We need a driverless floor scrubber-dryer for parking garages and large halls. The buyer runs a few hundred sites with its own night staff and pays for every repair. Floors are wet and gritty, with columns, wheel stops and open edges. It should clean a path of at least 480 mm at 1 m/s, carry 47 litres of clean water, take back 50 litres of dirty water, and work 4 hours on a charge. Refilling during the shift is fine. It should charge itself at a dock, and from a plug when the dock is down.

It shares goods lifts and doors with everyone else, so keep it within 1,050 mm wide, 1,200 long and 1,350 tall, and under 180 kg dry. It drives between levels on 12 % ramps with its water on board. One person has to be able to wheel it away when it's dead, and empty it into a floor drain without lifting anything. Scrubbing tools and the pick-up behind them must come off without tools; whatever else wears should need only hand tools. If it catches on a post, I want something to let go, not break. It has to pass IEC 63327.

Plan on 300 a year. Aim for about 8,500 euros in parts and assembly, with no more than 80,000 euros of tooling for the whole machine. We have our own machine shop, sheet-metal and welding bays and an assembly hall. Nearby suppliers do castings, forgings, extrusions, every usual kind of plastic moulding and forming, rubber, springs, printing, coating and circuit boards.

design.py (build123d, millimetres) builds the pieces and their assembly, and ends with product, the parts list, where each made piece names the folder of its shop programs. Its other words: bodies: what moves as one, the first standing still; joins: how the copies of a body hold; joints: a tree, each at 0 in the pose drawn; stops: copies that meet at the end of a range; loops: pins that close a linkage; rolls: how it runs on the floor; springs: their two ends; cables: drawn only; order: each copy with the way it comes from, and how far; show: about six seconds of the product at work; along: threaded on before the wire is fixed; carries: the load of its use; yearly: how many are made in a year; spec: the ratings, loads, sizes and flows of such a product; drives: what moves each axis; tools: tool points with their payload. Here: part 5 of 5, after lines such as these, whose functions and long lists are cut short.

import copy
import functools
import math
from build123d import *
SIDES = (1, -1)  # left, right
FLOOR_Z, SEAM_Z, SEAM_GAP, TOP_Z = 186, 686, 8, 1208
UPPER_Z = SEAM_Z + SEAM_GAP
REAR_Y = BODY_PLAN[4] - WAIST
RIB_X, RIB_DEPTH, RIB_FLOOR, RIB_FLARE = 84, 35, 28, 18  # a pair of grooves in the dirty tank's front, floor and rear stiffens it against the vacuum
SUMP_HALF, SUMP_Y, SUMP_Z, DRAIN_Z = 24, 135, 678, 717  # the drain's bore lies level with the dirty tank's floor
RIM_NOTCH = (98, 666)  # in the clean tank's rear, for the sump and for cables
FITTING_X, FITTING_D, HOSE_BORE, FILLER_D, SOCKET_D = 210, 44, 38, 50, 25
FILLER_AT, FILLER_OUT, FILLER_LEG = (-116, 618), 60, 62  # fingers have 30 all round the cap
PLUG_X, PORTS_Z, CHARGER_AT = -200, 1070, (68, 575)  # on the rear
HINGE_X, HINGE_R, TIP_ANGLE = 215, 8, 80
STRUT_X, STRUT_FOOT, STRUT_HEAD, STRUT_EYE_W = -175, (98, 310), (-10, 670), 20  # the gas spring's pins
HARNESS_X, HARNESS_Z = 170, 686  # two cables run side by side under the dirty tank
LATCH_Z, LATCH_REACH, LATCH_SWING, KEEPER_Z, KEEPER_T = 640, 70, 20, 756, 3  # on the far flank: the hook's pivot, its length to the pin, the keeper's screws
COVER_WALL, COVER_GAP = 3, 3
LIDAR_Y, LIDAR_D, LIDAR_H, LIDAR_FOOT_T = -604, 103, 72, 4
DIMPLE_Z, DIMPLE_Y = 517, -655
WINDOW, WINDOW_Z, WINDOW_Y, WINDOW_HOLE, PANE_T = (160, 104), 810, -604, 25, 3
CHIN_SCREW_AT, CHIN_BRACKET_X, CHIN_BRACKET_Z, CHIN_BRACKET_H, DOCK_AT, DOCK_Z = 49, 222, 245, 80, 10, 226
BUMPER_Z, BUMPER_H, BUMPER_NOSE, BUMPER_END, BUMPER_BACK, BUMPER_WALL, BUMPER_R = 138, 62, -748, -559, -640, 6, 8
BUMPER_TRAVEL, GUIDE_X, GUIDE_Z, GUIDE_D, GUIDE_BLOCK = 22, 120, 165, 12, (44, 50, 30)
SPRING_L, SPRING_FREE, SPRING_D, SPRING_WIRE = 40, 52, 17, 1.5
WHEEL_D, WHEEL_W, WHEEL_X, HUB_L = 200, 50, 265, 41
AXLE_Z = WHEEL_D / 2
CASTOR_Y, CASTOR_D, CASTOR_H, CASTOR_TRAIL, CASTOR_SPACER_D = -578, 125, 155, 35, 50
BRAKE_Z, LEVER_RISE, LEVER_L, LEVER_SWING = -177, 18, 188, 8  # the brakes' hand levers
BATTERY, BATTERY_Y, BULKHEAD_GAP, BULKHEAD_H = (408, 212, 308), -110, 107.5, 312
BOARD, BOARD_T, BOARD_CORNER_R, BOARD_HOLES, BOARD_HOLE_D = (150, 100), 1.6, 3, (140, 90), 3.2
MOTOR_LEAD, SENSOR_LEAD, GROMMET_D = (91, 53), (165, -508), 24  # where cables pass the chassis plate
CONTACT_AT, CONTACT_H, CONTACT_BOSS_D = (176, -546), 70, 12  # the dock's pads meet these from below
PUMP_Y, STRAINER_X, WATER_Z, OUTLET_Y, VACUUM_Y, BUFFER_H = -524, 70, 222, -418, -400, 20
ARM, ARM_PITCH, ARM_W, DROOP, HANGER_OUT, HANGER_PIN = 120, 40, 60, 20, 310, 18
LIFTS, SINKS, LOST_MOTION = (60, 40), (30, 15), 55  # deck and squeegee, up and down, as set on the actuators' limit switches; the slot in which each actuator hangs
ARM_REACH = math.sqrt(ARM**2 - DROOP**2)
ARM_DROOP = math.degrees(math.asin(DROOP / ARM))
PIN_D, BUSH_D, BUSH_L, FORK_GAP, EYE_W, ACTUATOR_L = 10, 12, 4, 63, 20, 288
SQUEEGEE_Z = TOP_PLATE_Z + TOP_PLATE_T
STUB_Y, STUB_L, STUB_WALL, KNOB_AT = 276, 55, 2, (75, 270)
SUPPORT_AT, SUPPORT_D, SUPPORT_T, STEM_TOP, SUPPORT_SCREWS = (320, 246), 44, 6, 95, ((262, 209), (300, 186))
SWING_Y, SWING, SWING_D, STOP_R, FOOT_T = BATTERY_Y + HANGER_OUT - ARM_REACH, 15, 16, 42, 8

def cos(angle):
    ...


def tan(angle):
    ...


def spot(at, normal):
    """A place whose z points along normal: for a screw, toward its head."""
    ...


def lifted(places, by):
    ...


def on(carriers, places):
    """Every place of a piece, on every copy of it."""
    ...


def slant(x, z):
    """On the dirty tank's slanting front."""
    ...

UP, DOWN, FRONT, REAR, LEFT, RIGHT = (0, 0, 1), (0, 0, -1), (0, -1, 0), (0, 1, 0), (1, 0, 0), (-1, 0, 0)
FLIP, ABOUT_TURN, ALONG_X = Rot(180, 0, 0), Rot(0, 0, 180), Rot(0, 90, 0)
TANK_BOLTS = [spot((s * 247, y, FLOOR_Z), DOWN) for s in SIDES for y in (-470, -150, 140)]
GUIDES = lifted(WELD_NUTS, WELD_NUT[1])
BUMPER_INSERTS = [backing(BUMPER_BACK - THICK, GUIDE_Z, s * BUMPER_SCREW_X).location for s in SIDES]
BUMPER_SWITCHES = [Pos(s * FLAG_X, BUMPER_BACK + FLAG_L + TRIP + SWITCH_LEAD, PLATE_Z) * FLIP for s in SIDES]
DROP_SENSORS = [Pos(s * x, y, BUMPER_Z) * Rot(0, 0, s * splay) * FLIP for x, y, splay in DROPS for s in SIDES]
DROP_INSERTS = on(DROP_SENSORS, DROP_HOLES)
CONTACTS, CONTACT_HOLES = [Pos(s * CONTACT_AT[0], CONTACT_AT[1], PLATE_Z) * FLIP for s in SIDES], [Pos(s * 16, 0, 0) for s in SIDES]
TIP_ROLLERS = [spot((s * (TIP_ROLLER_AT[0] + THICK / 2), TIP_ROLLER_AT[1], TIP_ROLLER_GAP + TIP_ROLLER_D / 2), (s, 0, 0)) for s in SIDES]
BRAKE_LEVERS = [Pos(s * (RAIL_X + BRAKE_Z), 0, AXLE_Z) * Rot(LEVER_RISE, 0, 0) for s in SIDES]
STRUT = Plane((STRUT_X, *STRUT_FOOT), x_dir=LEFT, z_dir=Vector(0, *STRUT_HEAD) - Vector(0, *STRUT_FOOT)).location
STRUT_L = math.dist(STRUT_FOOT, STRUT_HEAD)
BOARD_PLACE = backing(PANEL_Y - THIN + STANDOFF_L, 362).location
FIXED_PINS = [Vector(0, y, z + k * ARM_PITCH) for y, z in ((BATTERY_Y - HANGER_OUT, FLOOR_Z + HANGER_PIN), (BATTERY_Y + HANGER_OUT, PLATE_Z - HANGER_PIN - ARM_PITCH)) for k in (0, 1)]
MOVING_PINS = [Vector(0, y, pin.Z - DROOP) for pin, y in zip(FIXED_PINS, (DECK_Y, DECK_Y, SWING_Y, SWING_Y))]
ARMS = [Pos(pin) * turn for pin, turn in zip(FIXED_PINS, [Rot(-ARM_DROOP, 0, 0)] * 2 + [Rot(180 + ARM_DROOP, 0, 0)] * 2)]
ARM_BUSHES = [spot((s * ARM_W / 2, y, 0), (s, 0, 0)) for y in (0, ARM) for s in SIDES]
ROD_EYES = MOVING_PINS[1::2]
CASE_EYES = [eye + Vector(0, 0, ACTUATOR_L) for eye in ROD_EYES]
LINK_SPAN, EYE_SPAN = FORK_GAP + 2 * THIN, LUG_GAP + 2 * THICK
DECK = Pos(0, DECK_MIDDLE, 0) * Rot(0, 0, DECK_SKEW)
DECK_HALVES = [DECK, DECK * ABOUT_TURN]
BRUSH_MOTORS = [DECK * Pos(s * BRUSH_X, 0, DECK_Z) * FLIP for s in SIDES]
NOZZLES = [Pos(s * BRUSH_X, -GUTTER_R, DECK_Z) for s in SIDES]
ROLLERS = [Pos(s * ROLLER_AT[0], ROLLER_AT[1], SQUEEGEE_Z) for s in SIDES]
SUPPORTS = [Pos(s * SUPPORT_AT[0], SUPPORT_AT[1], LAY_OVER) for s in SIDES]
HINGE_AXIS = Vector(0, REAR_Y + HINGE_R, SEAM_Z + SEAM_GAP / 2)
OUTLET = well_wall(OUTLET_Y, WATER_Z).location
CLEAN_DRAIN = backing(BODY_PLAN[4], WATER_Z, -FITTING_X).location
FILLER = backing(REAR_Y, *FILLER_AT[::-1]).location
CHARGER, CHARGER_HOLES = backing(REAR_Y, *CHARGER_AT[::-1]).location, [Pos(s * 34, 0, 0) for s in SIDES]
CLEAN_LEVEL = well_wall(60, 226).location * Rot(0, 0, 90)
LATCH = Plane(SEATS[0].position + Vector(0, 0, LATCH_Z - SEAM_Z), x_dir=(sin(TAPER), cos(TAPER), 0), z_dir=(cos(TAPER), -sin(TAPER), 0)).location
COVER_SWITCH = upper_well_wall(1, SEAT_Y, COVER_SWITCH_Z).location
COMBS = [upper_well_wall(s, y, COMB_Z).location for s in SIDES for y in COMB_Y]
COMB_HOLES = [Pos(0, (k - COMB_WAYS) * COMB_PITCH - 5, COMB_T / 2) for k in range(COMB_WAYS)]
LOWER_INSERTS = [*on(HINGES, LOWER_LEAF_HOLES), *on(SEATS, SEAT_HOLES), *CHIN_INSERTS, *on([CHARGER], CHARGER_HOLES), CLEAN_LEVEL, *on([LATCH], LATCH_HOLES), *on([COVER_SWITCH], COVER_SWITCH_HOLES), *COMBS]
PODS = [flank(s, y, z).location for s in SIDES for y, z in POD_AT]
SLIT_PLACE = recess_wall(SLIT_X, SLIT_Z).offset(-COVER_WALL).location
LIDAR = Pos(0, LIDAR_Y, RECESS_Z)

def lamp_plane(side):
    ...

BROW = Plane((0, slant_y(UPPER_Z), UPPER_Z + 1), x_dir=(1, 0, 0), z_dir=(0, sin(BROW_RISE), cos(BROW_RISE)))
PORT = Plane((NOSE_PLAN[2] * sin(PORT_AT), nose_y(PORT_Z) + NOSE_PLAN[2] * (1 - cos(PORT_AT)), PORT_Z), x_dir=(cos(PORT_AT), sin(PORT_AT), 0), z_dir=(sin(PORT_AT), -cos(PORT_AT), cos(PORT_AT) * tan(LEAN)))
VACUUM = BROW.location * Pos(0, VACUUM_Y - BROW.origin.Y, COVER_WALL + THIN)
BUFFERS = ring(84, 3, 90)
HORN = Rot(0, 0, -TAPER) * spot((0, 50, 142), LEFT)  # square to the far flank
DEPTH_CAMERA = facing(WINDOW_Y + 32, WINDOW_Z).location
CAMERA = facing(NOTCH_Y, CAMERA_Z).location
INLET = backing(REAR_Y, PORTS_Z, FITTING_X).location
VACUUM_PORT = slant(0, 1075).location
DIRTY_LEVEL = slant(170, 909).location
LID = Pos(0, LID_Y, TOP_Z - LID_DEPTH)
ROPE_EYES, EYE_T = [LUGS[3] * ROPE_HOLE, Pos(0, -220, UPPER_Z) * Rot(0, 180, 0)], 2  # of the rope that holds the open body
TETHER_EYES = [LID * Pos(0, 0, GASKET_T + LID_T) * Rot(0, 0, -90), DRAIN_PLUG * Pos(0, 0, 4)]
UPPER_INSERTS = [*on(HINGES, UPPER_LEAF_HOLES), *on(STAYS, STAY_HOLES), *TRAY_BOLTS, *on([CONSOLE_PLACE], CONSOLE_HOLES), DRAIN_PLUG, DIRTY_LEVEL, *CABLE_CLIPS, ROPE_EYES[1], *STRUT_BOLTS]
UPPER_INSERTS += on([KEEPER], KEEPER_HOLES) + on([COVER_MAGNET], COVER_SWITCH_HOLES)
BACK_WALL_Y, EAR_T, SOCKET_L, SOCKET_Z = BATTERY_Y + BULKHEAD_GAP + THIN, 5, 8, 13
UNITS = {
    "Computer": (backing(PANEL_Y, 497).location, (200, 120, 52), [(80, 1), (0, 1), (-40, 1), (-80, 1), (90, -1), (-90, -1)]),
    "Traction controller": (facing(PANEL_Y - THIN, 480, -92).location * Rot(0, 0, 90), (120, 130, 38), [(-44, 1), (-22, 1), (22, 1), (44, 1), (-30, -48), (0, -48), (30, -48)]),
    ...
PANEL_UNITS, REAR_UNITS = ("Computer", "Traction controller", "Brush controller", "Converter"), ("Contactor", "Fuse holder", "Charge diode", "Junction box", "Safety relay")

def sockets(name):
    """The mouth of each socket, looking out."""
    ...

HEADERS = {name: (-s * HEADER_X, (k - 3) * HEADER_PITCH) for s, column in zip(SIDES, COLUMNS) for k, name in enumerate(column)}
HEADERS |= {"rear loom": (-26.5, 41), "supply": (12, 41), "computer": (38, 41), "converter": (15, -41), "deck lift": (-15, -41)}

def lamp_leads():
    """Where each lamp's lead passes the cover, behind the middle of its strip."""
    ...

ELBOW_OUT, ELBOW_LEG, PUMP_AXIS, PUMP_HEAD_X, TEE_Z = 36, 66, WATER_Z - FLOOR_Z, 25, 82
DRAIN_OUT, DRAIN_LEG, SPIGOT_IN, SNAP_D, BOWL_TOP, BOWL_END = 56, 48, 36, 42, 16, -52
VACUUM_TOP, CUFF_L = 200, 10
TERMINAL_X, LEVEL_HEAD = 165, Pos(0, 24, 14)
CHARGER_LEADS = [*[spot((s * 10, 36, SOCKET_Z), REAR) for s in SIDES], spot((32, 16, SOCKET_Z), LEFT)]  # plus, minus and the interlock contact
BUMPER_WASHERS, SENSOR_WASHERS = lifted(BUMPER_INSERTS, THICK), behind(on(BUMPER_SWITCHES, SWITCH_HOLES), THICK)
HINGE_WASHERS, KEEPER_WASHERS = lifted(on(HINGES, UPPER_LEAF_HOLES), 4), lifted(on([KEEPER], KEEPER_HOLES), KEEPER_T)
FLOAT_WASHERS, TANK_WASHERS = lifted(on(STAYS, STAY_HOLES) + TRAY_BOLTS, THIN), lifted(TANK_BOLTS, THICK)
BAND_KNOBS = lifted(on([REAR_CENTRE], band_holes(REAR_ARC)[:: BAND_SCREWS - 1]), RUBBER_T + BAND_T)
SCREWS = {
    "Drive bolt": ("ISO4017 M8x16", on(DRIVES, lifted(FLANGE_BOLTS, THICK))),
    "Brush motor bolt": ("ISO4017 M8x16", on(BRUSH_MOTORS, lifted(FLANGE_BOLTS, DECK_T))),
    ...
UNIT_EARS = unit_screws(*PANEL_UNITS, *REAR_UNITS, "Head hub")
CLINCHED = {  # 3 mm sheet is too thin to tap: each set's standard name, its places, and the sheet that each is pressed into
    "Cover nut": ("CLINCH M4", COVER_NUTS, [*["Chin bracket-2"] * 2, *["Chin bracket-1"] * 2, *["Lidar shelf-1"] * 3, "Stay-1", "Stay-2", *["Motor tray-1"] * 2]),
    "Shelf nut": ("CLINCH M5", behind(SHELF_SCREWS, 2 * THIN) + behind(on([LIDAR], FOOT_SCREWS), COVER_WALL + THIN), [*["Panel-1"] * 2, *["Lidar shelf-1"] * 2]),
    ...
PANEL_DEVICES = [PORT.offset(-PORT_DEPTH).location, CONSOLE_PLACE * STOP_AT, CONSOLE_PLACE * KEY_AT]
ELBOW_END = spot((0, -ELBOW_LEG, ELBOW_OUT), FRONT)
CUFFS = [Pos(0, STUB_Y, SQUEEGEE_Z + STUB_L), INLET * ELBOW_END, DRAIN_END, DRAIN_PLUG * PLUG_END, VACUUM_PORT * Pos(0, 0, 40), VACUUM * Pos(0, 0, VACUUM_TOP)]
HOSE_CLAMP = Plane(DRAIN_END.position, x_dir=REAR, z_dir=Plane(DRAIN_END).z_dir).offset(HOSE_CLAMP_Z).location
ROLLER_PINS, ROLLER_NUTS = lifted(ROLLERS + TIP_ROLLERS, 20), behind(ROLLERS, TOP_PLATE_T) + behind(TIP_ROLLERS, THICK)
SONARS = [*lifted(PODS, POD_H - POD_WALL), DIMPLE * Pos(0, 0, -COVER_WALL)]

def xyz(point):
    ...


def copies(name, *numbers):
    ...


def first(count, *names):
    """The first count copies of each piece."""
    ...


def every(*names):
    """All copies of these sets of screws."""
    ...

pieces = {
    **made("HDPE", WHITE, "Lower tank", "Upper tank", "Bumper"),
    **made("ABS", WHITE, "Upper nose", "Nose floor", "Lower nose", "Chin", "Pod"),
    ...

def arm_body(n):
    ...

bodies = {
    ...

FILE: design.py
    "bumper": ["Bumper-1", "Bumper bar-1", *first(2, "Bumper insert", "Bumper washer", "Bumper screw", "Weld nut", "Guide pin"), *first(4, "Drop sensor"), *first(8, "Drop insert", "Drop screw")],
    "valve handle": ["Valve handle-1"],
    "latch": ["Latch hook-1"],
    "upper body": [
        *first(1, "Upper tank", "Tank spigot", "Float cage", "Float", "Debris basket", "Drain plug", "Motor tray", "Vacuum motor", "Depth camera", "Upper nose"),
        *first(1, "Window", "Camera", "Sounder", "Console", "Screen", "Stop button", "Key switch", "Head hub", "Hose clamp"), *copies("Cuff", 2, 3, 4, 5, 6),
        *first(1, "Tank elbow", "Drain elbow", "Nose floor", "Exhaust pipe", "Exhaust seal", "Strut bracket"), "Strut pin-2", "Strut nut-2", *first(8, "Wide washer"),
        *first(2, "Upper leaf", "Stay", "Cable clip"), *first(3, "Buffer", "Panel nut"), *first(4, "Console washer"), *first(len(UPPER_INSERTS), "Upper insert"), "Level sensor-2",
        *every("Upper hinge screw", "Plug screw", "Stay screw", "Tray screw", "Buffer screw", "Depth screw", "Upper cover screw", "Camera screw", "Console screw"),
        *every("Dirty level screw", "Clip screw", "Rope screw", "Strut screw"), *copies("Rope eye", 2, 4),
        *first(1, "Latch keeper", "Cover magnet"), *first(2, "Keeper washer"), *first(4, "Hinge washer"), *every("Keeper screw", "Cover magnet screw"),
        *copies("Cover nut", 8, 9, 10, 11), *copies("Unit stud", 19, 20), *copies("Unit nut", 19, 20), *first(3, "Buffer stud"),
    ],
    "vacuum fan": ["Vacuum fan-1"],
    "strut rod": ["Strut rod-1"],
    "strut tube": ["Strut tube-1"],
    "lid": [*first(1, "Lid", "Lid gasket", "Lid knob", "Sealing washer", "Lid screw"), "Rope eye-3"],
}


def all_to(parts, whole, how):
    return [[part, whole, how] for part in parts]


joins = [
    # MIG fillet welds on the chassis, deck and carrier. The squeegee gets short TIG stitches in a jig, and sealant between them
    *all_to([*first(2, "Rail", "Bulkhead", "Hanger", "Tip leg", "Battery chock"), "Cross bar-1", "Castor beam-1", "Panel-1", "Strut post-1"], "Chassis plate-1", "weld"),
    *all_to([*first(2, "Rail"), "Castor beam-1"], "Cross bar-1", "weld"),
    *all_to(first(2, "Weld nut"), "Bumper bar-1", "weld"),
    *all_to(copies("Lug", 1, 2), "Bulkhead-1", "weld"),
    *all_to(copies("Lug", 3, 4), "Bulkhead-2", "weld"),
    *all_to([*first(2, "Deck rim"), "Deck tower-1"], "Deck plate-1", "weld"),
    ["Carrier-1", "Carrier foot-1", "weld"],
    *all_to(first(1, "Rear wall", "Front wall", "Suction stub"), "Squeegee top-1", "weld"),
    # Fittings are friction-welded into the tanks
    *all_to([*first(2, "Tank socket"), "Filler neck-1"], "Lower tank-1", "weld"),
    *all_to(first(1, "Tank elbow", "Drain elbow", "Tank spigot"), "Upper tank-1", "weld"),
    *all_to(first(len(TANK_BOLTS), "Floor insert") + first(len(LOWER_INSERTS), "Lower insert"), "Lower tank-1", "press"),
    *all_to(first(len(UPPER_INSERTS), "Upper insert"), "Upper tank-1", "press"),
    *all_to(first(2, "Bumper insert") + first(len(DROP_INSERTS), "Drop insert"), "Bumper-1", "press"),
    *all_to(first(4, "Standoff"), "Panel-1", "press"),
    *all_to(first(4, "Grommet"), "Chassis plate-1", "press"),
    *[join for n in (1, 2, 3, 4) for join in all_to(arm_body(n)[1:], f"Arm-{n}", "press")],
    *[[f"Drive pin-{n}", f"Brush hub-{(n + 2) // 3}", "press"] for n in range(1, 7)],
    *[[f"Magnet-{n}", f"Brush hub-{(n + 2) // 3}", "glue"] for n in range(1, 7)],
    *[[f"Magnet-{n}", f"Brush ring-{(n + 2) // 3}", "magnet"] for n in range(1, 7)],
    ["Stop pin-1", "Carrier foot-1", "press"],
    ["Float cage-1", "Tank spigot-1", "snap"],
    ["Debris basket-1", "Tank elbow-1", "snap"],
    *[[f"Sonar-{n}", f"Pod-{n}", "glue"] for n in (1, 2, 3, 4)],
    *all_to(["Sonar-5", *first(1, "Left lens", "Right lens", "Left strip", "Right strip", "Slit pane")], "Lower nose-1", "glue"),
    ["Side sensor-1", "Slit pane-1", "glue"],
    *all_to(first(1, "Window", "Nose floor"), "Upper nose-1", "glue"),
    *all_to(first(1, "Vacuum motor", "Exhaust seal"), "Exhaust pipe-1", "glue"),
    ["Screen-1", "Console-1", "glue"],
    ["Lid gasket-1", "Lid-1", "glue"],
    ["Strap pad-1", "Battery strap-1", "glue"],
    *[[f"{name}-{n}", host, "press"] for name, (_, _, hosts) in CLINCHED.items() for n, host in enumerate(hosts, 1)],
    *[[f"Cuff-{n}", spigot, "press"] for n, spigot in enumerate(("Suction stub-1", "Tank elbow-1", "Drain elbow-1", "Drain plug-1", "Tank spigot-1", "Vacuum motor-1"), 1)],
    ["Hose clamp-1", "Cuff-3", "clamp"],
    *[[f"Seat pad-{n}", f"Seat plate-{n}", "glue"] for n in (1, 2)],
]

X, Z = [1, 0, 0], [0, 0, 1]
UNLATCHED = {"latch": LATCH_SWING}


def hinge(name, parent, at, axis, child=None, **more):
    return {"name": name, "type": "hinge", "on": parent, "moves": child or name, "at": xyz(at), "axis": axis, **more}

def raised(by):
    """How far a lift's arms turn, and its actuator draws in, to raise the load by so much."""
    rise = by - DROOP
    shift = ARM_REACH - math.sqrt(ARM**2 - rise**2)
    return round(ARM_DROOP + math.degrees(math.asin(rise / ARM)), 2), round(ACTUATOR_L - math.hypot(ACTUATOR_L - by, shift), 2)


def strut_joints():
    """Of the 79 N m that shut the empty upper body, the gas spring bears 63; from 30 degrees up it bears all. Shut, the latch holds it down."""
    head = (Pos(HINGE_AXIS) * Rot(-TIP_ANGLE, 0, 0) * Pos(Vector(0, *STRUT_HEAD) - HINGE_AXIS)).position
    shut, opened = Plane(STRUT).z_dir, head - Vector(0, *STRUT_FOOT)
    return [
        hinge("strut rod", "frame", STRUT.position, X, range=[round(-shut.get_angle(opened), 2), 0], after=UNLATCHED),
        {"name": "strut", "type": "slide", "on": "strut rod", "moves": "strut tube", "at": xyz(STRUT.position), "axis": [round(v, 5) for v in shut], "range": [0, round(opened.length - STRUT_L, 2)], "after": UNLATCHED},
    ]


def lift_joints(name, load, n, way):
    """Two arms and an actuator, drawn as the load touches the floor; way is the sense in which the arms turn as it rises."""
    turns, strokes = zip(raised(-SINKS[n]), raised(LIFTS[n]))
    swing = sorted(turn * way for turn in turns)
    return [
        hinge(f"{name} lower arm", "frame", FIXED_PINS[2 * n], X, range=swing),
        hinge(f"{name} upper arm", "frame", FIXED_PINS[2 * n + 1], X, range=swing),
        hinge(f"{name} level", f"{name} lower arm", MOVING_PINS[2 * n], X, load, range=[-swing[1], -swing[0]]),
        hinge(f"{name} actuator", "frame", CASE_EYES[n], X, range=[-3, 3]),  # weight keeps its pin down in the lugs' slots, in which it can also rise
        {"name": f"{name} lift", "type": "slide", "on": f"{name} actuator", "moves": f"{name} rod", "at": xyz(ROD_EYES[n]), "axis": Z, "range": list(strokes)},
    ]


joints = [
    hinge("left wheel", "frame", (WHEEL_X, 0, AXLE_Z), X),
    hinge("right wheel", "frame", (-WHEEL_X, 0, AXLE_Z), X),
    *[hinge(f"{side} brake lever", "frame", at.position, [round(v, 5) for v in Plane(at).z_dir * -s], range=[0, LEVER_SWING], holds_by=[f"Brake lever-{n}", f"Drive motor-{n}"])
      for n, side, s, at in zip((1, 2), ("left", "right"), SIDES, BRAKE_LEVERS)],
    *[hinge(f"{side} tip roller", "frame", at.position, X) for side, at in zip(("left", "right"), TIP_ROLLERS)],
    hinge("castor", "frame", (0, CASTOR_Y, CASTOR_H - 10), Z),
    hinge("castor wheel", "castor", (0, CASTOR_Y - CASTOR_TRAIL, CASTOR_D / 2), X),
    *lift_joints("deck", "deck", 0, 1),
    *[hinge(f"{side} brush", "deck", at.position, Z) for side, at in zip(("left", "right"), BRUSH_MOTORS)],
    *lift_joints("squeegee", "carrier", 1, -1),
    hinge("squeegee swing", "carrier", (0, SWING_Y, SQUEEGEE_Z), Z, "squeegee", range=[-SWING, SWING]),  # a little further, its ends would meet the tyres
    *[hinge(f"{side} roller", "squeegee", at.position, Z) for side, at in zip(("left", "right"), ROLLERS)],
    *[hinge(f"{side} support wheel", "squeegee", (at * Pos(0, 0, SUPPORT_D / 2)).position, X) for side, at in zip(("left", "right"), SUPPORTS)],
    {"name": "bumper", "type": "slide", "on": "frame", "moves": "bumper", "at": [0, BUMPER_BACK, GUIDE_Z], "axis": [0, 1, 0], "range": [0, BUMPER_TRAVEL]},
    hinge("valve handle", "frame", (OUTLET * Pos(50, 0, 32)).position, [round(-v, 5) for v in Plane(OUTLET).x_dir], range=[-90, 0], holds_by=["Valve handle-1", "Ball valve-1"]),
    hinge("latch", "frame", LATCH.position, [round(v, 5) for v in Plane(LATCH).z_dir], range=[0, LATCH_SWING], holds_by=["Latch hook-1", "Latch case-1"]),
    hinge("upper body", "frame", HINGE_AXIS, [-1, 0, 0], range=[0, TIP_ANGLE], after=UNLATCHED, holds_by=["Latch hook-1", "Latch keeper-1"]),
    *strut_joints(),
    hinge("vacuum fan", "upper body", (VACUUM * Pos(0, 0, 110)).position, [round(v, 5) for v in BROW.z_dir]),
    {"name": "lid", "type": "slide", "on": "upper body", "moves": "lid", "at": xyz(LID.position), "axis": Z, "range": [0, 80], "loose": True},
]


def put(names, way=UP, travel=300):
    return {"put": [names] if isinstance(names, str) else names, "from": xyz(way), "travel": travel}


def via(names, *path):
    return {"put": [names] if isinstance(names, str) else names, "path": [xyz(move) for move in path]}


def group(name, base, *steps):
    return {"group": name, "steps": [{"put": [base]}, *steps]}


def along(name, places, travel=40, sense=1, numbers=None):
    """A step for each direction in which these copies go in: each comes along its own z."""
    ways = {}
    for n, place in enumerate(places, 1):
        if numbers is None or n in numbers:
            ways.setdefault(tuple(xyz(Plane(place).z_dir * sense)), []).append(f"{name}-{n}")
    return [put(names, way, travel) for way, names in ways.items()]


def screwed(name, *numbers):
    standard, places = SCREWS[name]
    return along(name, places, float(standard.partition("x")[2]) + 6, numbers=numbers or None)


def with_nuts(sheet, way, travel):
    """A sheet gets its nuts and studs on the press, and is then put on."""
    steps = []
    for name, (standard, places, hosts) in CLINCHED.items():
        steps += along(name, places, 20, -1 if "STUD" in standard else 1, [n for n, host in enumerate(hosts, 1) if host == sheet])
    return [group(sheet.lower(), sheet, *steps), put(f"@{sheet.lower()}", way, travel)]


def pinned(n, kind="Arm pin", clip=None):
    return [put(f"{kind}-{n}", X, LINK_SPAN + 10), put(f"Clip-{clip or n}", FRONT, 16)]


def arm_group(n):
    return group(f"arm {n}", f"Arm-{n}", *along("Arm bush", on(ARMS, ARM_BUSHES), 10, numbers=range(4 * n - 3, 4 * n + 1)))


def drive_steps(n, s):
    out = Vector(s, 0, 0)
    return [
        via([f"Drive motor-{n}", f"Drive shaft-{n}", f"Brake lever-{n}"], out * -56, (0, 0, -200)),
        *screwed("Drive bolt", *range(4 * n - 3, 4 * n + 1)),
        via(f"Shaft key-{n}", (0, 0, 10), out * 80),
        put([f"Wheel core-{n}", f"Tyre-{n}"], out, 80),
        put(f"Shaft washer-{n}", out, 30),
        *screwed("Shaft screw", n),
    ]


def brush_steps(n):
    three = range(3 * n - 2, 3 * n + 1)
    return [
        via(f"Brush key-{n}", Plane(DECK).x_dir * 10, (0, 0, -100)),
        group(f"hub {n}", f"Brush hub-{n}", put(copies("Drive pin", *three), DOWN, 30), put(copies("Magnet", *three), DOWN, 30)),
        put(f"@hub {n}", DOWN, 100),
        put(f"Shaft washer-{n + 2}", DOWN, 50),
        *screwed("Shaft screw", n + 2),
        put([f"Brush back-{n}", f"Brush ring-{n}", f"Bristles-{n}"], DOWN, 80),
    ]


def support_steps(n):
    return [{"group": f"support {n}", "steps": [{"put": [f"Support fork-{n}", f"Support wheel-{n}"]}, put(f"Height nut-{n}", UP, 60)]}, put(f"@support {n}", DOWN, 80)]


def pod_steps(n):
    out = Plane(PODS[n - 1]).z_dir
    return [
        group(f"pod {n}", f"Pod-{n}", put(f"Sonar-{n}", -out, 30)),
        put(f"@pod {n}", out, 30),
        *screwed("Pod screw", 2 * n - 1, 2 * n),
        put(copies("Pod nut", 2 * n - 1, 2 * n), -out, 20),
    ]


INWARD = -slant(0, 0).z_dir
order = [
    # The chassis is welded, then coated with its holes and threads masked
    {"put": ["Chassis plate-1"]},
    put("Cross bar-1", DOWN, 50), put("Castor beam-1", DOWN, 50), put(first(2, "Battery chock"), UP, 50),
    put("Rail-1", LEFT, 50), put("Rail-2", RIGHT, 50), put("Hanger-1", UP, 50), put("Hanger-2", DOWN, 50), put(first(2, "Tip leg"), DOWN, 50), put("Strut post-1", UP, 50),
    *[step for sheet in (*first(2, "Bulkhead"), "Panel-1") for step in with_nuts(sheet, UP, 400)], put(copies("Lug", 1, 2), FRONT, 60), put(copies("Lug", 3, 4), REAR, 60),
    put(first(4, "Standoff"), FRONT, 40), put(first(4, "Grommet"), UP, 30),
    # Wheels
    *drive_steps(1, 1), *drive_steps(2, -1),
    put("Castor spacer-1", FRONT, 80), put(first(1, "Castor head", "Castor fork", "Castor wheel"), DOWN, 100), put("Castor nut-1", UP, 40),
    *along("Tip roller", TIP_ROLLERS), *along("Roller pin", ROLLER_PINS, numbers=(3, 4)), *along("Roller nut", ROLLER_NUTS, 20, numbers=(3, 4)),
    # Electronics and pump
    via("Control board-1", (0, 5, 0), (0, 0, 300)), via(every("Board screw"), (0, 60, 0), (0, 0, 300)),
    put(first(1, *PANEL_UNITS[1:]), FRONT, 100), via("Computer-1", (0, 16, 0), (0, 0, 200)), put(first(1, *REAR_UNITS), REAR, 100),
    *along("Unit nut", UNIT_EARS, 20, numbers=range(1, 19)), put("Inertial unit-1", UP, 200), *screwed("Unit screw"),
    via("Pump-1", (0, 0, 30), (0, -200, 0)), put(every("Pump screw"), UP, 80), put("Strainer-1", LEFT, 30), put("Strainer bowl-1", DOWN, 80), put("Solenoid valve-1", UP, 30),
    # Deck lift and deck
    via(first(1, "Actuator case", "Actuator rod"), (0, -40, 0), (0, 0, 400)), put(copies("Spacer", 5, 6), UP, 100), *pinned(1, "Eye pin", 9),
    arm_group(1), via("@arm 1", (0, 0, 95), (0, -31, 0), (150, 0, 0), (0, 0, 400)), *pinned(1),
    arm_group(2), via("@arm 2", (0, 0, 55), (0, -31, 0), (150, 0, 0), (0, 0, 400)), *pinned(2),
    via(copies("Spacer", 1, 2), (0, 32, 0), (0, 0, -300)),
    group("deck", "Deck plate-1", put(first(2, "Deck rim"), DOWN, 50), put("Deck tower-1", UP, 50), put(first(2, "Nozzle"), UP, 40), put(first(2, "Nozzle nut"), DOWN, 30),
          *[put(f"{name}-{n}", Plane(half).x_dir, 300) for name in ("Skirt", "Skirt band") for n, half in enumerate(DECK_HALVES, 1)], *screwed("Skirt screw")),
    put("@deck", DOWN, 250), via("Arm pin-5", (LINK_SPAN + 40, 0, 0), (0, 0, 400)), put("Clip-5", FRONT, 16), *pinned(6),
    put(["Brush motor-1", "Brush shaft-1"], UP, 550), put(["Brush motor-2", "Brush shaft-2"], UP, 550), *screwed("Brush motor bolt"),
    *brush_steps(1), *brush_steps(2),
    # Squeegee lift and squeegee
    via(["Actuator case-2", "Actuator rod-2"], (0, 40, 0), (0, 0, 400)), put(copies("Spacer", 7, 8), UP, 150), *pinned(2, "Eye pin", 10),
    arm_group(4), put("@arm 4", DOWN, 150), *pinned(4), put(copies("Spacer", 3, 4), DOWN, 150),
    arm_group(3), put("@arm 3", DOWN, 150), *pinned(3),
    group("swing", "Swing plate-1", put("Swing hub-1", DOWN, 30), *screwed("Swing screw")),
    group("carrier", "Carrier foot-1", put("Carrier-1", UP, 30), put("Stop pin-1", DOWN, 30), put("@swing", DOWN, 80), put("Swing pin-1", DOWN, 60), put("Swing nut-1", UP, 100)),
    put("@carrier", DOWN, 160), *pinned(7), via("Arm pin-8", (LINK_SPAN + 32, 0, 0), (0, 0, -300)), put("Clip-8", FRONT, 16),
    group("squeegee", "Squeegee top-1", put("Rear wall-1", DOWN, 40), put("Front wall-1", DOWN, 40), put("Suction stub-1", UP, 30),
          put("Rear blade-1", DOWN, 60), put("Front blade-1", DOWN, 60), put("Rear band-1", DOWN, 60), put("Front band-1", DOWN, 60), *screwed("Blade screw"), *along("Band knob", BAND_KNOBS, 20),
          put(first(2, "Guard roller"), UP, 30), put(first(2, "Roller pin"), UP, 45), put(first(2, "Roller nut"), DOWN, 20), put(first(4, "Support post"), UP, 30), put(first(2, "Support arm"), UP, 30), *screwed("Support bolt"),
          *[step for n in (1, 2) for step in support_steps(n)], put(first(2, "Height knob"), UP, 40)),
    put("@squeegee", REAR, 300), put(first(2, "Clamp knob"), UP, 30), put("Cuff-1", UP, 40),
    # Battery, clean tank and bumper
    put("Battery-1", UP, 400), group("strap", "Battery strap-1", put("Strap pad-1", DOWN, 20)), put("@strap", UP, 50), *screwed("Strap screw"), put("Rope eye-1", RIGHT, 20), *screwed("Anchor screw"),
    put(first(1, "Strut tube", "Strut rod"), REAR, 200), put("Strut pin-1", LEFT, 40), put("Strut nut-1", RIGHT, 20),
    group("clean tank", "Lower tank-1", *along("Tank socket", [OUTLET, CLEAN_DRAIN]), put("Filler neck-1", REAR, 40), *along("Floor insert", TANK_BOLTS), *along("Lower insert", LOWER_INSERTS),
          put("Socket plug-1", REAR, 30), *along("Level sensor", [CLEAN_LEVEL]), *screwed("Clean level screw"), put(first(1, "Ball valve", "Valve handle"), Plane(OUTLET).z_dir, 30),
          put("Charging socket-1", REAR, 40), *screwed("Charger screw"), *along("Cable comb", COMBS), *screwed("Comb screw"), *along("Cover switch", [COVER_SWITCH]), *screwed("Cover switch screw")),
    put("@clean tank", UP, 600), put(first(6, "Tank washer"), DOWN, 30), *screwed("Tank bolt"),
    put(first(2, "Dock contact", "Bumper switch"), DOWN, 60), *screwed("Contact screw"), *screwed("Sensor screw"), *along("Sensor washer", SENSOR_WASHERS, 20), *along("Sensor nut", SENSOR_WASHERS, 20),
    group("bumper bar", "Bumper bar-1", put(first(2, "Weld nut"), REAR, 30)),
    group("bumper", "Bumper-1", *along("Bumper insert", BUMPER_INSERTS), *along("Drop insert", DROP_INSERTS), put(first(4, "Drop sensor"), DOWN, 40), *screwed("Drop screw"),
          put("@bumper bar", REAR, 100), put(first(2, "Bumper washer"), REAR, 100), *screwed("Bumper screw"),
          put(first(2, "Bumper spring"), REAR, 100), put(first(2, "Guide block"), REAR, 100), put(first(2, "Guide pin"), REAR, 110)),
    put("@bumper", FRONT, 250), *screwed("Guide screw"),
    # Chin, lower nose and lidar
    *with_nuts("Chin bracket-1", FRONT, 200), *with_nuts("Chin bracket-2", FRONT, 200), *screwed("Chin bracket screw"),
    group("chin", "Chin-1", put("Dock receiver-1", REAR, 40), *screwed("Dock screw")),
    put("@chin", FRONT, 250), *screwed("Chin screw"),
    *with_nuts("Lidar shelf-1", UP, 200), *screwed("Shelf screw"),
    group("lower nose", "Lower nose-1", put("Sonar-5", REAR, 40), put("Slit pane-1", -Plane(SLIT_PLACE).z_dir, 30), put("Side sensor-1", -Plane(SLIT_PLACE).z_dir, 30),
          *[put(f"{side} {part}-1", lamp_plane(s).z_dir, 30) for side, s in zip(("Left", "Right"), SIDES) for part in ("strip", "lens")], *[step for n in (1, 2, 3, 4) for step in pod_steps(n)]),
    put("@lower nose", FRONT, 450), *screwed("Lower cover screw"),
    group("lidar", "Lidar-1", put("Lidar foot-1", DOWN, 30), *screwed("Lidar screw")),
    put("@lidar", UP, 150), *screwed("Foot screw"),
    put(first(2, "Seat plate"), UP, 40), *screwed("Seat screw"), put(first(2, "Seat pad"), UP, 30),
    # The upper body is built on a bench and hinged on
    group("upper nose", "Upper nose-1", put("Nose floor-1", DOWN, 30), put("Window-1", FRONT, 60), put("Camera-1", FRONT, 100), *screwed("Camera screw"), put("Sounder-1", PORT.z_dir, 60), put("Panel nut-1", -PORT.z_dir, 50)),
    group("console", "Console-1", put(first(1, "Screen", "Stop button", "Key switch"), REAR, 60), put(copies("Panel nut", 2, 3), FRONT, 70)),
    group("upper body", "Upper tank-1", put(first(1, "Tank elbow", "Drain elbow"), REAR, 50), put("Tank spigot-1", -INWARD, 50), *along("Upper insert", UPPER_INSERTS),
          via(first(1, "Float cage", "Float"), INWARD * 26, (0, 101, 0), (0, 0, 350)), via("Debris basket-1", (0, -26, 0), (-FITTING_X + 160, 0, 0), (0, -30, 0), (-160, 0, 0), (0, -28, 0), (0, 0, 250)),
          put("Level sensor-2", -INWARD, 30), *screwed("Dirty level screw"), put(first(2, "Cable clip"), DOWN, 30), *screwed("Clip screw"), put("Rope eye-2", DOWN, 20), *screwed("Rope screw"),
          put("@console", REAR, 60), put(first(4, "Console washer"), REAR, 20), *screwed("Console screw"),
          put("Drain plug-1", REAR, 40), put("Rope eye-4", REAR, 20), *screwed("Plug screw"), *with_nuts("Stay-1", -INWARD, 50), *with_nuts("Stay-2", -INWARD, 50),
          *with_nuts("Motor tray-1", FRONT, 100), *along("Wide washer", FLOAT_WASHERS, 20), *screwed("Stay screw"), *screwed("Tray screw"), put("Depth camera-1", FRONT, 40), *screwed("Depth screw"),
          *along("Buffer", on([VACUUM], BUFFERS)), put(first(1, "Vacuum motor", "Vacuum fan"), UP, 60), *screwed("Buffer screw"),
          put("Head hub-1", BROW.z_dir, 60), *along("Unit nut", UNIT_EARS, 20, numbers=(19, 20)), *along("Cuff", CUFFS, numbers=range(2, 7)), *along("Hose clamp", [HOSE_CLAMP], 60),
          *along("Exhaust pipe", [VACUUM * HORN]), *along("Exhaust seal", [VACUUM * HORN]),
          put("Strut bracket-1", DOWN, 30), *screwed("Strut screw"), put("Cover magnet-1", DOWN, 30), *screwed("Cover magnet screw"),
          put("@upper nose", FRONT, 600), *screwed("Upper cover screw")),
    put("@upper body", UP, 200),
    put(first(1, "Lower leaf", "Upper leaf"), REAR, 60), put(["Lower leaf-2", "Upper leaf-2"], REAR, 60), *screwed("Lower hinge screw"), put(first(4, "Hinge washer"), REAR, 30), *screwed("Upper hinge screw"),
    # The keeper is set to the hook with the body shut
    put(first(1, "Latch case", "Latch hook"), Plane(LATCH).z_dir, 40), put("Latch keeper-1", Plane(LATCH).x_dir, 60), *along("Keeper washer", KEEPER_WASHERS, 20), *screwed("Latch screw"), *screwed("Keeper screw"),
    via("Strut pin-2", (40, 0, 0), (70, 0, 10), (0, 350, 0)), via("Strut nut-2", (-12, 0, 0), (0, 90, 0), (134, 0, 10), (0, 300, 0)), put("Filler cap-1", UP, 30),
    group("lid", "Lid-1", put("Lid gasket-1", DOWN, 20), put("Rope eye-3", UP, 20), put("Lid knob-1", UP, 20), put("Sealing washer-1", DOWN, 20), *screwed("Lid screw")),
    put("@lid", UP, 80),
]


# ---------------------------------------------------------------- Cables and hoses
BEND = 3.55  # diameters
FREE = None  # a corner that hangs free between two bodies


def laid(d, finish, *way):
    """A cable along straight runs with round corners. A name among the corners is the body that carries those after it."""
    body, corners, bodies_at = "frame", [], []
    for item in way:
        if item is FREE or isinstance(item, str):
            body = item
        else:
            corners.append(Vector(item))
            bodies_at.append(body)
    runs = [(b - a).normalized() for a, b in zip(corners, corners[1:])]
    through = [(bodies_at[0], corners[0], runs[0])]
    for body, corner, before, after in zip(bodies_at[1:], corners[1:], runs, runs[1:]):
        half, radius = before.get_angle(after) / 2, BEND * d
        if body is FREE:
            continue
        if half < 1:
            through.append((body, corner, before))
            continue
        middle = corner + (after - before).normalized() * radius * (1 / cos(half) - 1)
        through += [(body, corner - before * radius * tan(half), before), (body, middle, before + after), (body, corner + after * radius * tan(half), after)]
    through.append((bodies_at[-1], corners[-1], runs[-1]))
    return {"d": d, "finish": finish, "through": [[body, xyz(at), xyz(way.normalized())] for body, at, way in through]}


def leaving(place, run):
    return [place.position, (place * Pos(0, 0, run)).position]


def out_of(name, k, run=0):
    """A unit's socket, and a corner so far out from it."""
    return leaving(UNITS[name][0] * sockets(name)[k], run)[: 2 if run else 1]


def into(name, k, run=0):
    return out_of(name, k, run)[::-1]


def header(name, run=20, aside=0):
    return leaving(BOARD_PLACE * Pos(*HEADERS[name], BOARD_T) * Pos(aside, 0, 0), run)


def to_nose(name, x, y):
    """From a header, outward, and forward through the panel's window as far as y."""
    pad, corner = header(name)
    return [pad, corner, (x, corner.Y, corner.Z), (x, y, corner.Z)]


def round_panel(name, k, y=-400):
    """From a controller's outer socket, round the panel's edge and back as far as y."""
    mouth, corner = out_of(name, k, 37)
    return [mouth, corner, (corner.X, y, corner.Z)]


def along_wall(side, way, *ys):
    """Corners in line with one way of the combs on a wall of the well; the lowest way is 0."""
    x, _, z = (COMBS[0] * COMB_HOLES[way]).position
    return [(side * x, y, z) for y in ys]


def under_tank(x, y, z):
    """A bight by the hinge, down to z and long enough for the open body, then forward under the dirty tank."""
    return [(208, y, z), (x - 28, y + 8, z), FREE, (x - 28, y + 8, 600), "upper body", (x, 110, HARNESS_Z), (x, -305, HARNESS_Z)]


def to_console(x, z):
    """A loop under the hinge, out through the notch in the clean tank's rim, and up a rear groove as far as z, behind the console."""
    return [FREE, (x, 60, 600), "upper body", (x, 120, HARNESS_Z), (x, GROOVE_Y, HARNESS_Z), (x, GROOVE_Y, z)]


def from_charger(k, y):
    """Up from the charging socket, and in through the same notch as far as y."""
    mouth, corner = leaving(CHARGER * CHARGER_LEADS[k], 62)
    return [mouth, corner, (corner.X, y, corner.Z)]


def from_dock(n, s):
    """From a contact's terminal, and back through the panel's window."""
    x, y = CONTACT_AT
    return [(CONTACTS[n] * Pos(0, 0, -14)).position, (s * x, y, 215), (s * 152, -505, 262), (s * 152, -440, 262), (s * 185, -415, 330)]


def onto_deck(place, z):
    """Straight down from z to a plug or nozzle."""
    return [FREE, (place.position.X, place.position.Y, z), "deck", place.position]


def behind_drop(sensor, x):
    """One of the two sockets in a floor sensor's back."""
    return leaving(sensor * spot((x, -15, 8), FRONT), 16)


RED, DARK, SIGNAL, HOSE = "red rubber", "black rubber", "grey rubber", "dark grey rubber"
POLE_Y, POLE_Z, WALL_LEAD_Y = BATTERY_Y + 60, FLOOR_Z + BATTERY[2] + 8, BACK_WALL_Y + SOCKET_Z
BRUSH_PLUGS, NOZZLE_ENDS, TEE = on(BRUSH_MOTORS, [Pos(0, 54, -180)]), lifted(on([DECK], NOZZLES), 28), FLOOR_Z + TEE_Z
NOTCH_LEAD_Z, ROPE_X = RIM_NOTCH[1] + 6, ROPE_EYES[0].position.X - 3
HOSE_ENDS = lifted(CUFFS, CUFF_L)
HOSE_X, HOSE_Y, LOOP_Y, LOOP_Z, GROOVE_Y = FITTING_X, REAR_Y + ELBOW_OUT, REAR_Y + DRAIN_OUT, 390, REAR_Y - 22
ACTUATOR_PLUGS = [eye + Vector(0, -38, -143) for eye in CASE_EYES]

# Rails
#   25.6 V, 80 A: battery, 80 A fuse, contactor, both controllers (16 mm2, red and black)
#   29 V, 40 A: the dock's contacts or the charging socket, a blocking diode each, which keeps them dead, 50 A fuse, battery (10 mm2)
#   25.6 V, 10 A: battery, 10 A fuse, control board, and a black lead back; the key switch turns it on, and the board passes it to the converter
#   12 V, 10 A: converter, computer; the computer feeds lidar, screen and head hub, and 5 V over USB to the cameras; the hub feeds sounder and dirty level
#   5 V, 1 A: the board's regulator, for its own chips, the sonars and the dock receiver
# Stop: the safety relay watches two channels, each through one contact of the stop button and one of the cover switch, and finds a short between them or to 24 V.
#   Its first output feeds the contactor's coil, and it resets only if the mirror contact shows that the contactor has opened. Its second holds both controllers'
#   safe torque off through the charging socket's interlock contact, so nothing turns with the contactor welded or the charger plugged in. Its third feeds both
#   lift bridges, pump, valve, bumper switches and the 47 ohm precharge; the board closes the contactor once the controllers' capacitors are within 2 V of the battery.
#   Without power or enable the brakes close; their levers let them off. The bumper's two switches, in series, hold the traction controller's forward enable.
# Drivers and inputs
#   drive motors, their encoders and brakes: traction controller, 2 x 30 A, one hybrid cable each
#   brush motors and vacuum motor: brush controller, 3 x 30 A, 4 mm2
#   both lift actuators: the board's two bridges, limited to 3 A; pump, valve, lamps and contactor coil: its four switches
#   bumper switches, drop sensors (outer and inner in series on each side), sonars and dock receiver: the board's side headers
#   stop button, contactor's coil and mirror contact, charger's interlock: safety relay, junction box, rear loom, board; enable and precharge go on in the drives' bus cable
#   cover switch, key switch, clean level, inertial unit and the battery's CAN: junction box
#   depth camera, top camera, sounder and dirty level: head hub, head loom, computer; lidar, side sensor and screen: computer
# Only leads that end on the battery lie over it; with these and the strap off, it lifts straight out.
# Plugs, the battery's terminal boots, cable ties, edge trim on the panel's windows and the water hoses' ear clamps are not drawn
cables = [
    # Main circuit and charger
    laid(9, RED, (-TERMINAL_X, POLE_Y + 9, POLE_Z), (-150, WALL_LEAD_Y, POLE_Z), *into("Fuse holder", 0)),
    laid(9, RED, *out_of("Fuse holder", 3, 64), *into("Contactor", 0, 52)),
    laid(9, RED, *round_panel("Traction controller", 1), *along_wall(-1, 1, -290, 52), (-200, 52, 295), *into("Contactor", 1, 32)),
    laid(9, DARK, *round_panel("Brush controller", 2), (120, -372, POLE_Z), (120, -260, POLE_Z), (TERMINAL_X - 22, -120, POLE_Z), (TERMINAL_X, POLE_Y - 9, POLE_Z)),
    *[laid(d, finish, *out_of("Traction controller", k, 52), *into("Brush controller", k, 52)) for k, d, finish in ((4, 5, SIGNAL), (5, 9, DARK), (6, 9, RED))],
    laid(7, RED, *out_of("Charge diode", 0, 45), *into("Fuse holder", 2, 57)),
    laid(7, RED, *from_charger(0, 100), *into("Charge diode", 1, 90)),
    laid(7, DARK, *from_charger(1, 150), (128, 100, 673), (TERMINAL_X, 20, 600), (TERMINAL_X, -10, POLE_Z + 2), (TERMINAL_X, POLE_Y + 9, POLE_Z)),
    laid(7, RED, *from_dock(0, 1), *along_wall(1, 0, -280, 62), *into("Charge diode", 2, 30)),
    laid(7, DARK, *from_dock(1, -1), (-170, -250, 520), (120, -90, 520), (TERMINAL_X - 7, POLE_Y - 6, POLE_Z)),
    # Motors
    laid(10, DARK, *round_panel("Traction controller", 2), *along_wall(-1, 2, -290, 66), (-200, 64, 280), (-MOTOR_LEAD[0], MOTOR_LEAD[1], 280), (-MOTOR_LEAD[0], MOTOR_LEAD[1], AXLE_Z + 10)),
    laid(10, DARK, *round_panel("Traction controller", 3, -385), *along_wall(1, 3, -385, 55), (*MOTOR_LEAD, 560), (*MOTOR_LEAD, AXLE_Z + 10)),
    laid(8, DARK, *round_panel("Brush controller", 0, -425), (160, -375, 436), *onto_deck(BRUSH_PLUGS[0], 436)),
    laid(8, DARK, *round_panel("Brush controller", 1, -385), (-40, -385, 458), *onto_deck(BRUSH_PLUGS[1], 458)),
    laid(8, DARK, *round_panel("Brush controller", 3), *along_wall(1, 2, -320, 88), *under_tank(HARNESS_X + 5, 88, 495), (HARNESS_X + 5, -305, 765), (HARNESS_X + 5, -440, 765), (90, -440, 765), (40, -418, 765)),
    laid(5, DARK, *header("deck lift", 60), FREE, (0, ACTUATOR_PLUGS[0].Y, 321), "deck actuator", ACTUATOR_PLUGS[0]),
    laid(5, DARK, *out_of("Junction box", 3, 30), (118, 68, 250), FREE, (0, ACTUATOR_PLUGS[1].Y, 250), "squeegee actuator", ACTUATOR_PLUGS[1]),
    laid(4, DARK, *to_nose("pump", -113, -500), (-92, -545, 329), (-92, -545, WATER_Z), (-70, -535, WATER_Z)),
    laid(4, DARK, *to_nose("valve", 113, -500), (80, PUMP_Y, 304), (PUMP_HEAD_X + 15, PUMP_Y, 304)),
    # Logic supply and buses
    laid(4, RED, *out_of("Fuse holder", 1, 50), (-212, WALL_LEAD_Y, 513), (-212, -25, 513), *along_wall(-1, 0, -70, -272), (-70, -355, 403), *header("supply", 50, 2.2)[::-1]),
    laid(4, DARK, (TERMINAL_X - 9, POLE_Y, POLE_Z), (100, POLE_Y, POLE_Z + 4), (-70, -200, POLE_Z + 4), (-70, -270, POLE_Z + 4), (-60, -345, 403), *header("supply", 66, -2.2)[::-1]),
    laid(5, DARK, *out_of("Converter", 0, 28), (-15, -420, 276), *header("converter", 38)[::-1]),
    laid(5, DARK, *out_of("Converter", 1, 28), (15, -444, 296), *into("Computer", 5, 133)),
    laid(4, SIGNAL, *out_of("Computer", 4, 20), (-90, -420, 409), *header("computer", 38)[::-1]),
    laid(4, SIGNAL, *out_of("Traction controller", 0, 36), (-201, -425, 436), (-130, -425, 395), *header("drives", 30)[::-1]),
    laid(9, SIGNAL, *out_of("Junction box", 0, 37), *along_wall(1, 1, 76, -300), (75, -350, 403), *header("rear loom", 60)[::-1]),
    # Rear bay and console
    laid(4, SIGNAL, *out_of("Junction box", 4, 16), (142, 54, 540), (TERMINAL_X, BATTERY_Y - 60, 540), (TERMINAL_X, BATTERY_Y - 60, POLE_Z + 2)),
    laid(4, DARK, *out_of("Safety relay", 0, 46), (-117, 114, 300), *into("Contactor", 2, 27)),
    laid(6, SIGNAL, *out_of("Junction box", 2, 54), *into("Safety relay", 1, 24)),
    laid(4, SIGNAL, *leaving(CHARGER * CHARGER_LEADS[2], 16), (20, REAR_Y + SOCKET_Z, NOTCH_LEAD_Z), (20, 110, NOTCH_LEAD_Z), (52, 88, 560), *into("Safety relay", 3, 20)),
    laid(4, SIGNAL, *leaving(COVER_SWITCH * spot((-13, 24, 6.5), RIGHT), 35), *along_wall(1, 6, -20, 34), (182, 40, 590), (182, 54, 377), *into("Junction box", 5, 16)),
    laid(4, SIGNAL, *out_of("Junction box", 6, 50), (165, 88, 300), *leaving(CLEAN_LEVEL * LEVEL_HEAD, 30)[::-1]),
    laid(4, SIGNAL, *out_of("Junction box", 7, 30), *into("Inertial unit", 0, 60)),
    laid(4, DARK, *out_of("Junction box", 1, 62), (118, 100, 540), *to_console(RIB_X + 8, 912), (RIB_X + 8, 205, 912), (10, 205, 922), (-15, 218, 946), (-35, 218, 946)),
    laid(4, RED, *out_of("Safety relay", 2, 34), (66, 102, 540), *to_console(RIB_X - 8, 920), (RIB_X - 8, 218, 946), (55, 218, 946)),
    laid(5, SIGNAL, *out_of("Computer", 2, 55), *along_wall(1, 5, -290, 46), (130, 52, 595), *to_console(RIB_X, 1018), (RIB_X, 205, 1018), (30, 205, 1018), (30, 230, 1018)),

    # Lower nose
    laid(5, SIGNAL, (LIDAR * Pos(0, 58, LIDAR_FOOT_T + 14)).position, *into("Computer", 1, 33)),
    laid(4, SIGNAL, *leaving(SLIT_PLACE * Pos(0, 0, -PANE_T - 20) * FLIP, 30), *into("Computer", 0, 75)),
    laid(3, SIGNAL, *to_nose("nose sonar", 113, -525), (18, -605, DIMPLE_Z), (18, DIMPLE_Y + COVER_WALL + 10, DIMPLE_Z)),
    laid(3, SIGNAL, *to_nose("dock", -122, -500), (-105, -555, 373), (-100, -570, DOCK_Z), (-26, -615, DOCK_Z), (-26, -646, DOCK_Z)),
    *[cable for s, side, upper, lower, lamp, switch, drop, outer in zip(SIDES, ("left", "right"), SONARS[0:4:2], SONARS[1:4:2], lamp_leads(), BUMPER_SWITCHES, DROP_SENSORS[:2], DROP_SENSORS[2:]) for cable in (
        laid(3, SIGNAL, *header(f"{side} sonars"), (s * 150, -430, 384), (s * 172, -418, 420), *leaving(lower * Pos(0, -3, -10) * FLIP, 80)[::-1]),
        laid(3, SIGNAL, *leaving(lower * Pos(0, 3, -10) * FLIP, 32), *leaving(upper * Pos(0, 0, -10) * FLIP, 32)[::-1]),
        laid(3, DARK, *to_nose(f"{side} lamp", s * 132, -520), *leaving(lamp * FLIP, 92)[::-1]),
        laid(3, SIGNAL, *to_nose(f"{side} bumper", s * 146, -510), (s * 163, -510, 290), (s * 163, -510, 144), (s * 88, -562, 144), *leaving(switch * spot((0, -9, 8), FRONT), 16)[::-1]),
        laid(3, SIGNAL, *to_nose(f"{side} drop", s * 156, -500), (s * 168, -506, 300), (s * 168, -506, 130), (s * 148, -530, 130), FREE, (s * 150, -620, 110), "bumper", (s * 130, -635, 130), *behind_drop(drop, -5 * s)[::-1]),
        laid(3, SIGNAL, "bumper", *behind_drop(drop, 5 * s), (s * 150, -655, 132), *behind_drop(outer, -5 * s)[::-1]),
    )],
    # Upper nose
    laid(8, SIGNAL, *out_of("Computer", 3, 35), *along_wall(1, 4, -300, 100), *under_tank(HARNESS_X - 5, 100, 505), (HARNESS_X - 5, -305, 790), *into("Head hub", 3, 55)),
    laid(4, SIGNAL, "upper body", *leaving(DEPTH_CAMERA * FLIP, 50), *into("Head hub", 1, 50)),
    laid(4, SIGNAL, "upper body", *leaving(CAMERA * FLIP, 35), (112, -430, 1100), *into("Head hub", 0, 260)),
    laid(5, SIGNAL, "upper body", *leaving(PANEL_DEVICES[0] * Pos(0, 0, -38) * FLIP, 25), (145, -420, 860), (145, -420, 795), *into("Head hub", 2, 58)),
    laid(3, SIGNAL, "upper body", *leaving(DIRTY_LEVEL * LEVEL_HEAD, 40), (130, -275, 790), *into("Head hub", 4, 40)),
    # A coated wire rope, 605 long, comes taut behind the battery as the open body meets the hinges' stops, and takes the load off them
    laid(4, "clear", *leaving(ROPE_EYES[0] * spot((0, 30, 3), REAR), 60), FREE, (ROPE_X, 100, 600), "upper body", (ROPE_X, 100, UPPER_Z - 20), (ROPE_X, 30, UPPER_Z - 20), (-20, -60, 560),
         *leaving(ROPE_EYES[1] * spot((0, 30, 3), REAR), 30)[::-1]),
    # The lid's tether
    laid(2, "clear", "lid", *leaving(TETHER_EYES[0] * spot((0, 30, 3), REAR), 90), (120, 118, TOP_Z - 17), (-140, 118, TOP_Z - 17), FREE, (-150, 124, TOP_Z), "upper body", (-150, 140, TOP_Z + 1.2), (-156, 166, TOP_Z + 1.2), (PLUG_X, 211, 1167), (PLUG_X, 211, 1135),
         *leaving(TETHER_EYES[1] * spot((0, 30, 3), REAR), 8)[::-1]),
    # Hoses: suction, dirty drain (1.25 m: pulled off its plug, it reaches a floor drain), vacuum, feed, and one to each brush
    laid(44, HOSE, "squeegee", HOSE_ENDS[0].position, FREE, (0, STUB_Y, 220), (HOSE_X, 296, 400), "frame", (HOSE_X, 296, 520), FREE, (HOSE_X, 296, 700), "upper body", (HOSE_X, HOSE_Y, 920), HOSE_ENDS[1].position),
    laid(44, HOSE, "upper body", HOSE_ENDS[2].position, FREE, (215, LOOP_Y, DRAIN_Z), "frame", (215, LOOP_Y, LOOP_Z), (PLUG_X, LOOP_Y, LOOP_Z), "upper body", (PLUG_X, LOOP_Y, 940), HOSE_ENDS[3].position),
    laid(44, HOSE, "upper body", *leaving(HOSE_ENDS[4], 228), HOSE_ENDS[5].position),
    laid(17, "clear", (OUTLET * Pos(0, 0, 78)).position, (STRAINER_X, OUTLET_Y, WATER_Z), (STRAINER_X, PUMP_Y + 36, WATER_Z)),
    *[laid(11, "clear", (PUMP_HEAD_X + s * 32, PUMP_Y, TEE), (x, PUMP_Y, TEE), (x, -465, TEE), *onto_deck(end, TEE)) for s, x, end in zip(SIDES, (135, -120), NOZZLE_ENDS)],
]
product = {
    "name": "Autonomous scrubber-dryer",
    "yearly": 300,
    "pieces": pieces,
    "bodies": bodies,
    "joins": joins,
    "joints": joints,
    "loops": [{"between": [f"{name} {link}", load], "at": xyz(eye), "axis": X} for name, load, eye in zip(("deck", "squeegee"), ("deck", "carrier"), ROD_EYES) for link in ("upper arm", "rod")]
    + [{"between": ["strut tube", "upper body"], "at": [STRUT_X, *STRUT_HEAD], "axis": X}],
    "stops": [
        *[{"joint": "squeegee swing", "at": s * SWING, "between": ["Swing plate-1", "Stop pin-1"]} for s in SIDES],
        {"joint": "bumper", "at": 0, "between": ["Guide pin-1", "Guide block-1"]},
        {"joint": "bumper", "at": BUMPER_TRAVEL, "between": ["Bumper bar-1", "Chassis plate-1"]},
        {"joint": "upper body", "at": 0, "between": ["Upper tank-1", "Seat pad-1"]},
        {"joint": "upper body", "at": TIP_ANGLE, "between": ["Upper leaf-1", "Lower leaf-1"]},
    ],
    "springs": [{"copy": f"Bumper spring-{n}", "from": ["bumper", xyz(at.position)], "to": ["frame", xyz((at * Pos(0, 0, SPRING_L)).position)]} for n, at in enumerate(GUIDES, 1)],
    "drives": [
        *[{"joint": f"{side} wheel", "by": [f"Drive motor-{n}", f"Drive shaft-{n}"], "rated": 20, "peak": 50, "speed": 630, "brake": True} for n, side in ((1, "left"), (2, "right"))],
        *[{"joint": f"{side} brush", "by": [f"Brush motor-{n}", f"Brush shaft-{n}"], "rated": 13, "peak": 26, "speed": 1080} for n, side in ((1, "left"), (2, "right"))],
        *[{"joint": f"{name} lift", "by": [f"Actuator case-{n}", f"Actuator rod-{n}"], "rated": 750, "peak": 900, "speed": 12, "brake": True} for n, name in ((1, "deck"), (2, "squeegee"))],
        {"joint": "vacuum fan", "by": ["Vacuum motor-1", "Vacuum fan-1"], "rated": 0.2, "peak": 0.5, "speed": 96000},
    ],
    "tools": [{"on": "Lower tank-1", "at": [0, -60, 430], "payload_kg": 47}],
    "rolls": {"along": [0, -1, 0], "wheels": [["left wheel", "Tyre-1"], ["right wheel", "Tyre-2"], ["castor wheel", "Castor wheel-1"]]},
    "carries": [{"on": ["Lower tank-1"], "newtons": 470}, {"on": ["Upper tank-1"], "newtons": 490}],  # the water, clean and then dirty
    "cables": cables,
    "order": order,
    "show": [
        {"light": True, "seconds": 0.3},
        {"move": {"deck lift": raised(LIFTS[0])[1], "squeegee lift": raised(LIFTS[1])[1]}, "seconds": 0.8},
        {"move": {"roll": 200}, "seconds": 0.7},
        {"move": {"deck lift": 0, "squeegee lift": 0}, "seconds": 0.8},
        {"move": {"roll": 600, "left brush": 1080, "right brush": -1080, "vacuum fan": 3600, "squeegee swing": 10}, "seconds": 1.2, "steady": True},
        {"move": {"roll": 1000, "left brush": 2160, "right brush": -2160, "vacuum fan": 7200, "squeegee swing": 0}, "seconds": 1.2, "steady": True},
        {"move": UNLATCHED, "seconds": 0.3},
        {"move": {"upper body": TIP_ANGLE}, "seconds": 1.2},
        {"move": {"upper body": 0}, "seconds": 1},
        {"move": {"latch": 0}, "seconds": 0.2},
    ],
    "spec": {
        "grams": 157000,
        "size": [928, 1053, 1208],
        "volts": 25.6,
        "watts": 900,  # the mean at work
        "run_hours": 4,
        "flows": [
            {"of": "water", "bar": 0.05, "in": xyz((FILLER * Pos(0, FILLER_LEG - 12, FILLER_OUT)).position), "out": xyz((OUTLET * Pos(0, 0, 72)).position), "bore": 8},
            {"of": "air", "bar": 0.11, "in": xyz((INLET * ELBOW_END * Pos(0, 0, -6)).position), "out": xyz((VACUUM_PORT * Pos(0, 0, 34)).position), "bore": 25},
        ],
    },
}
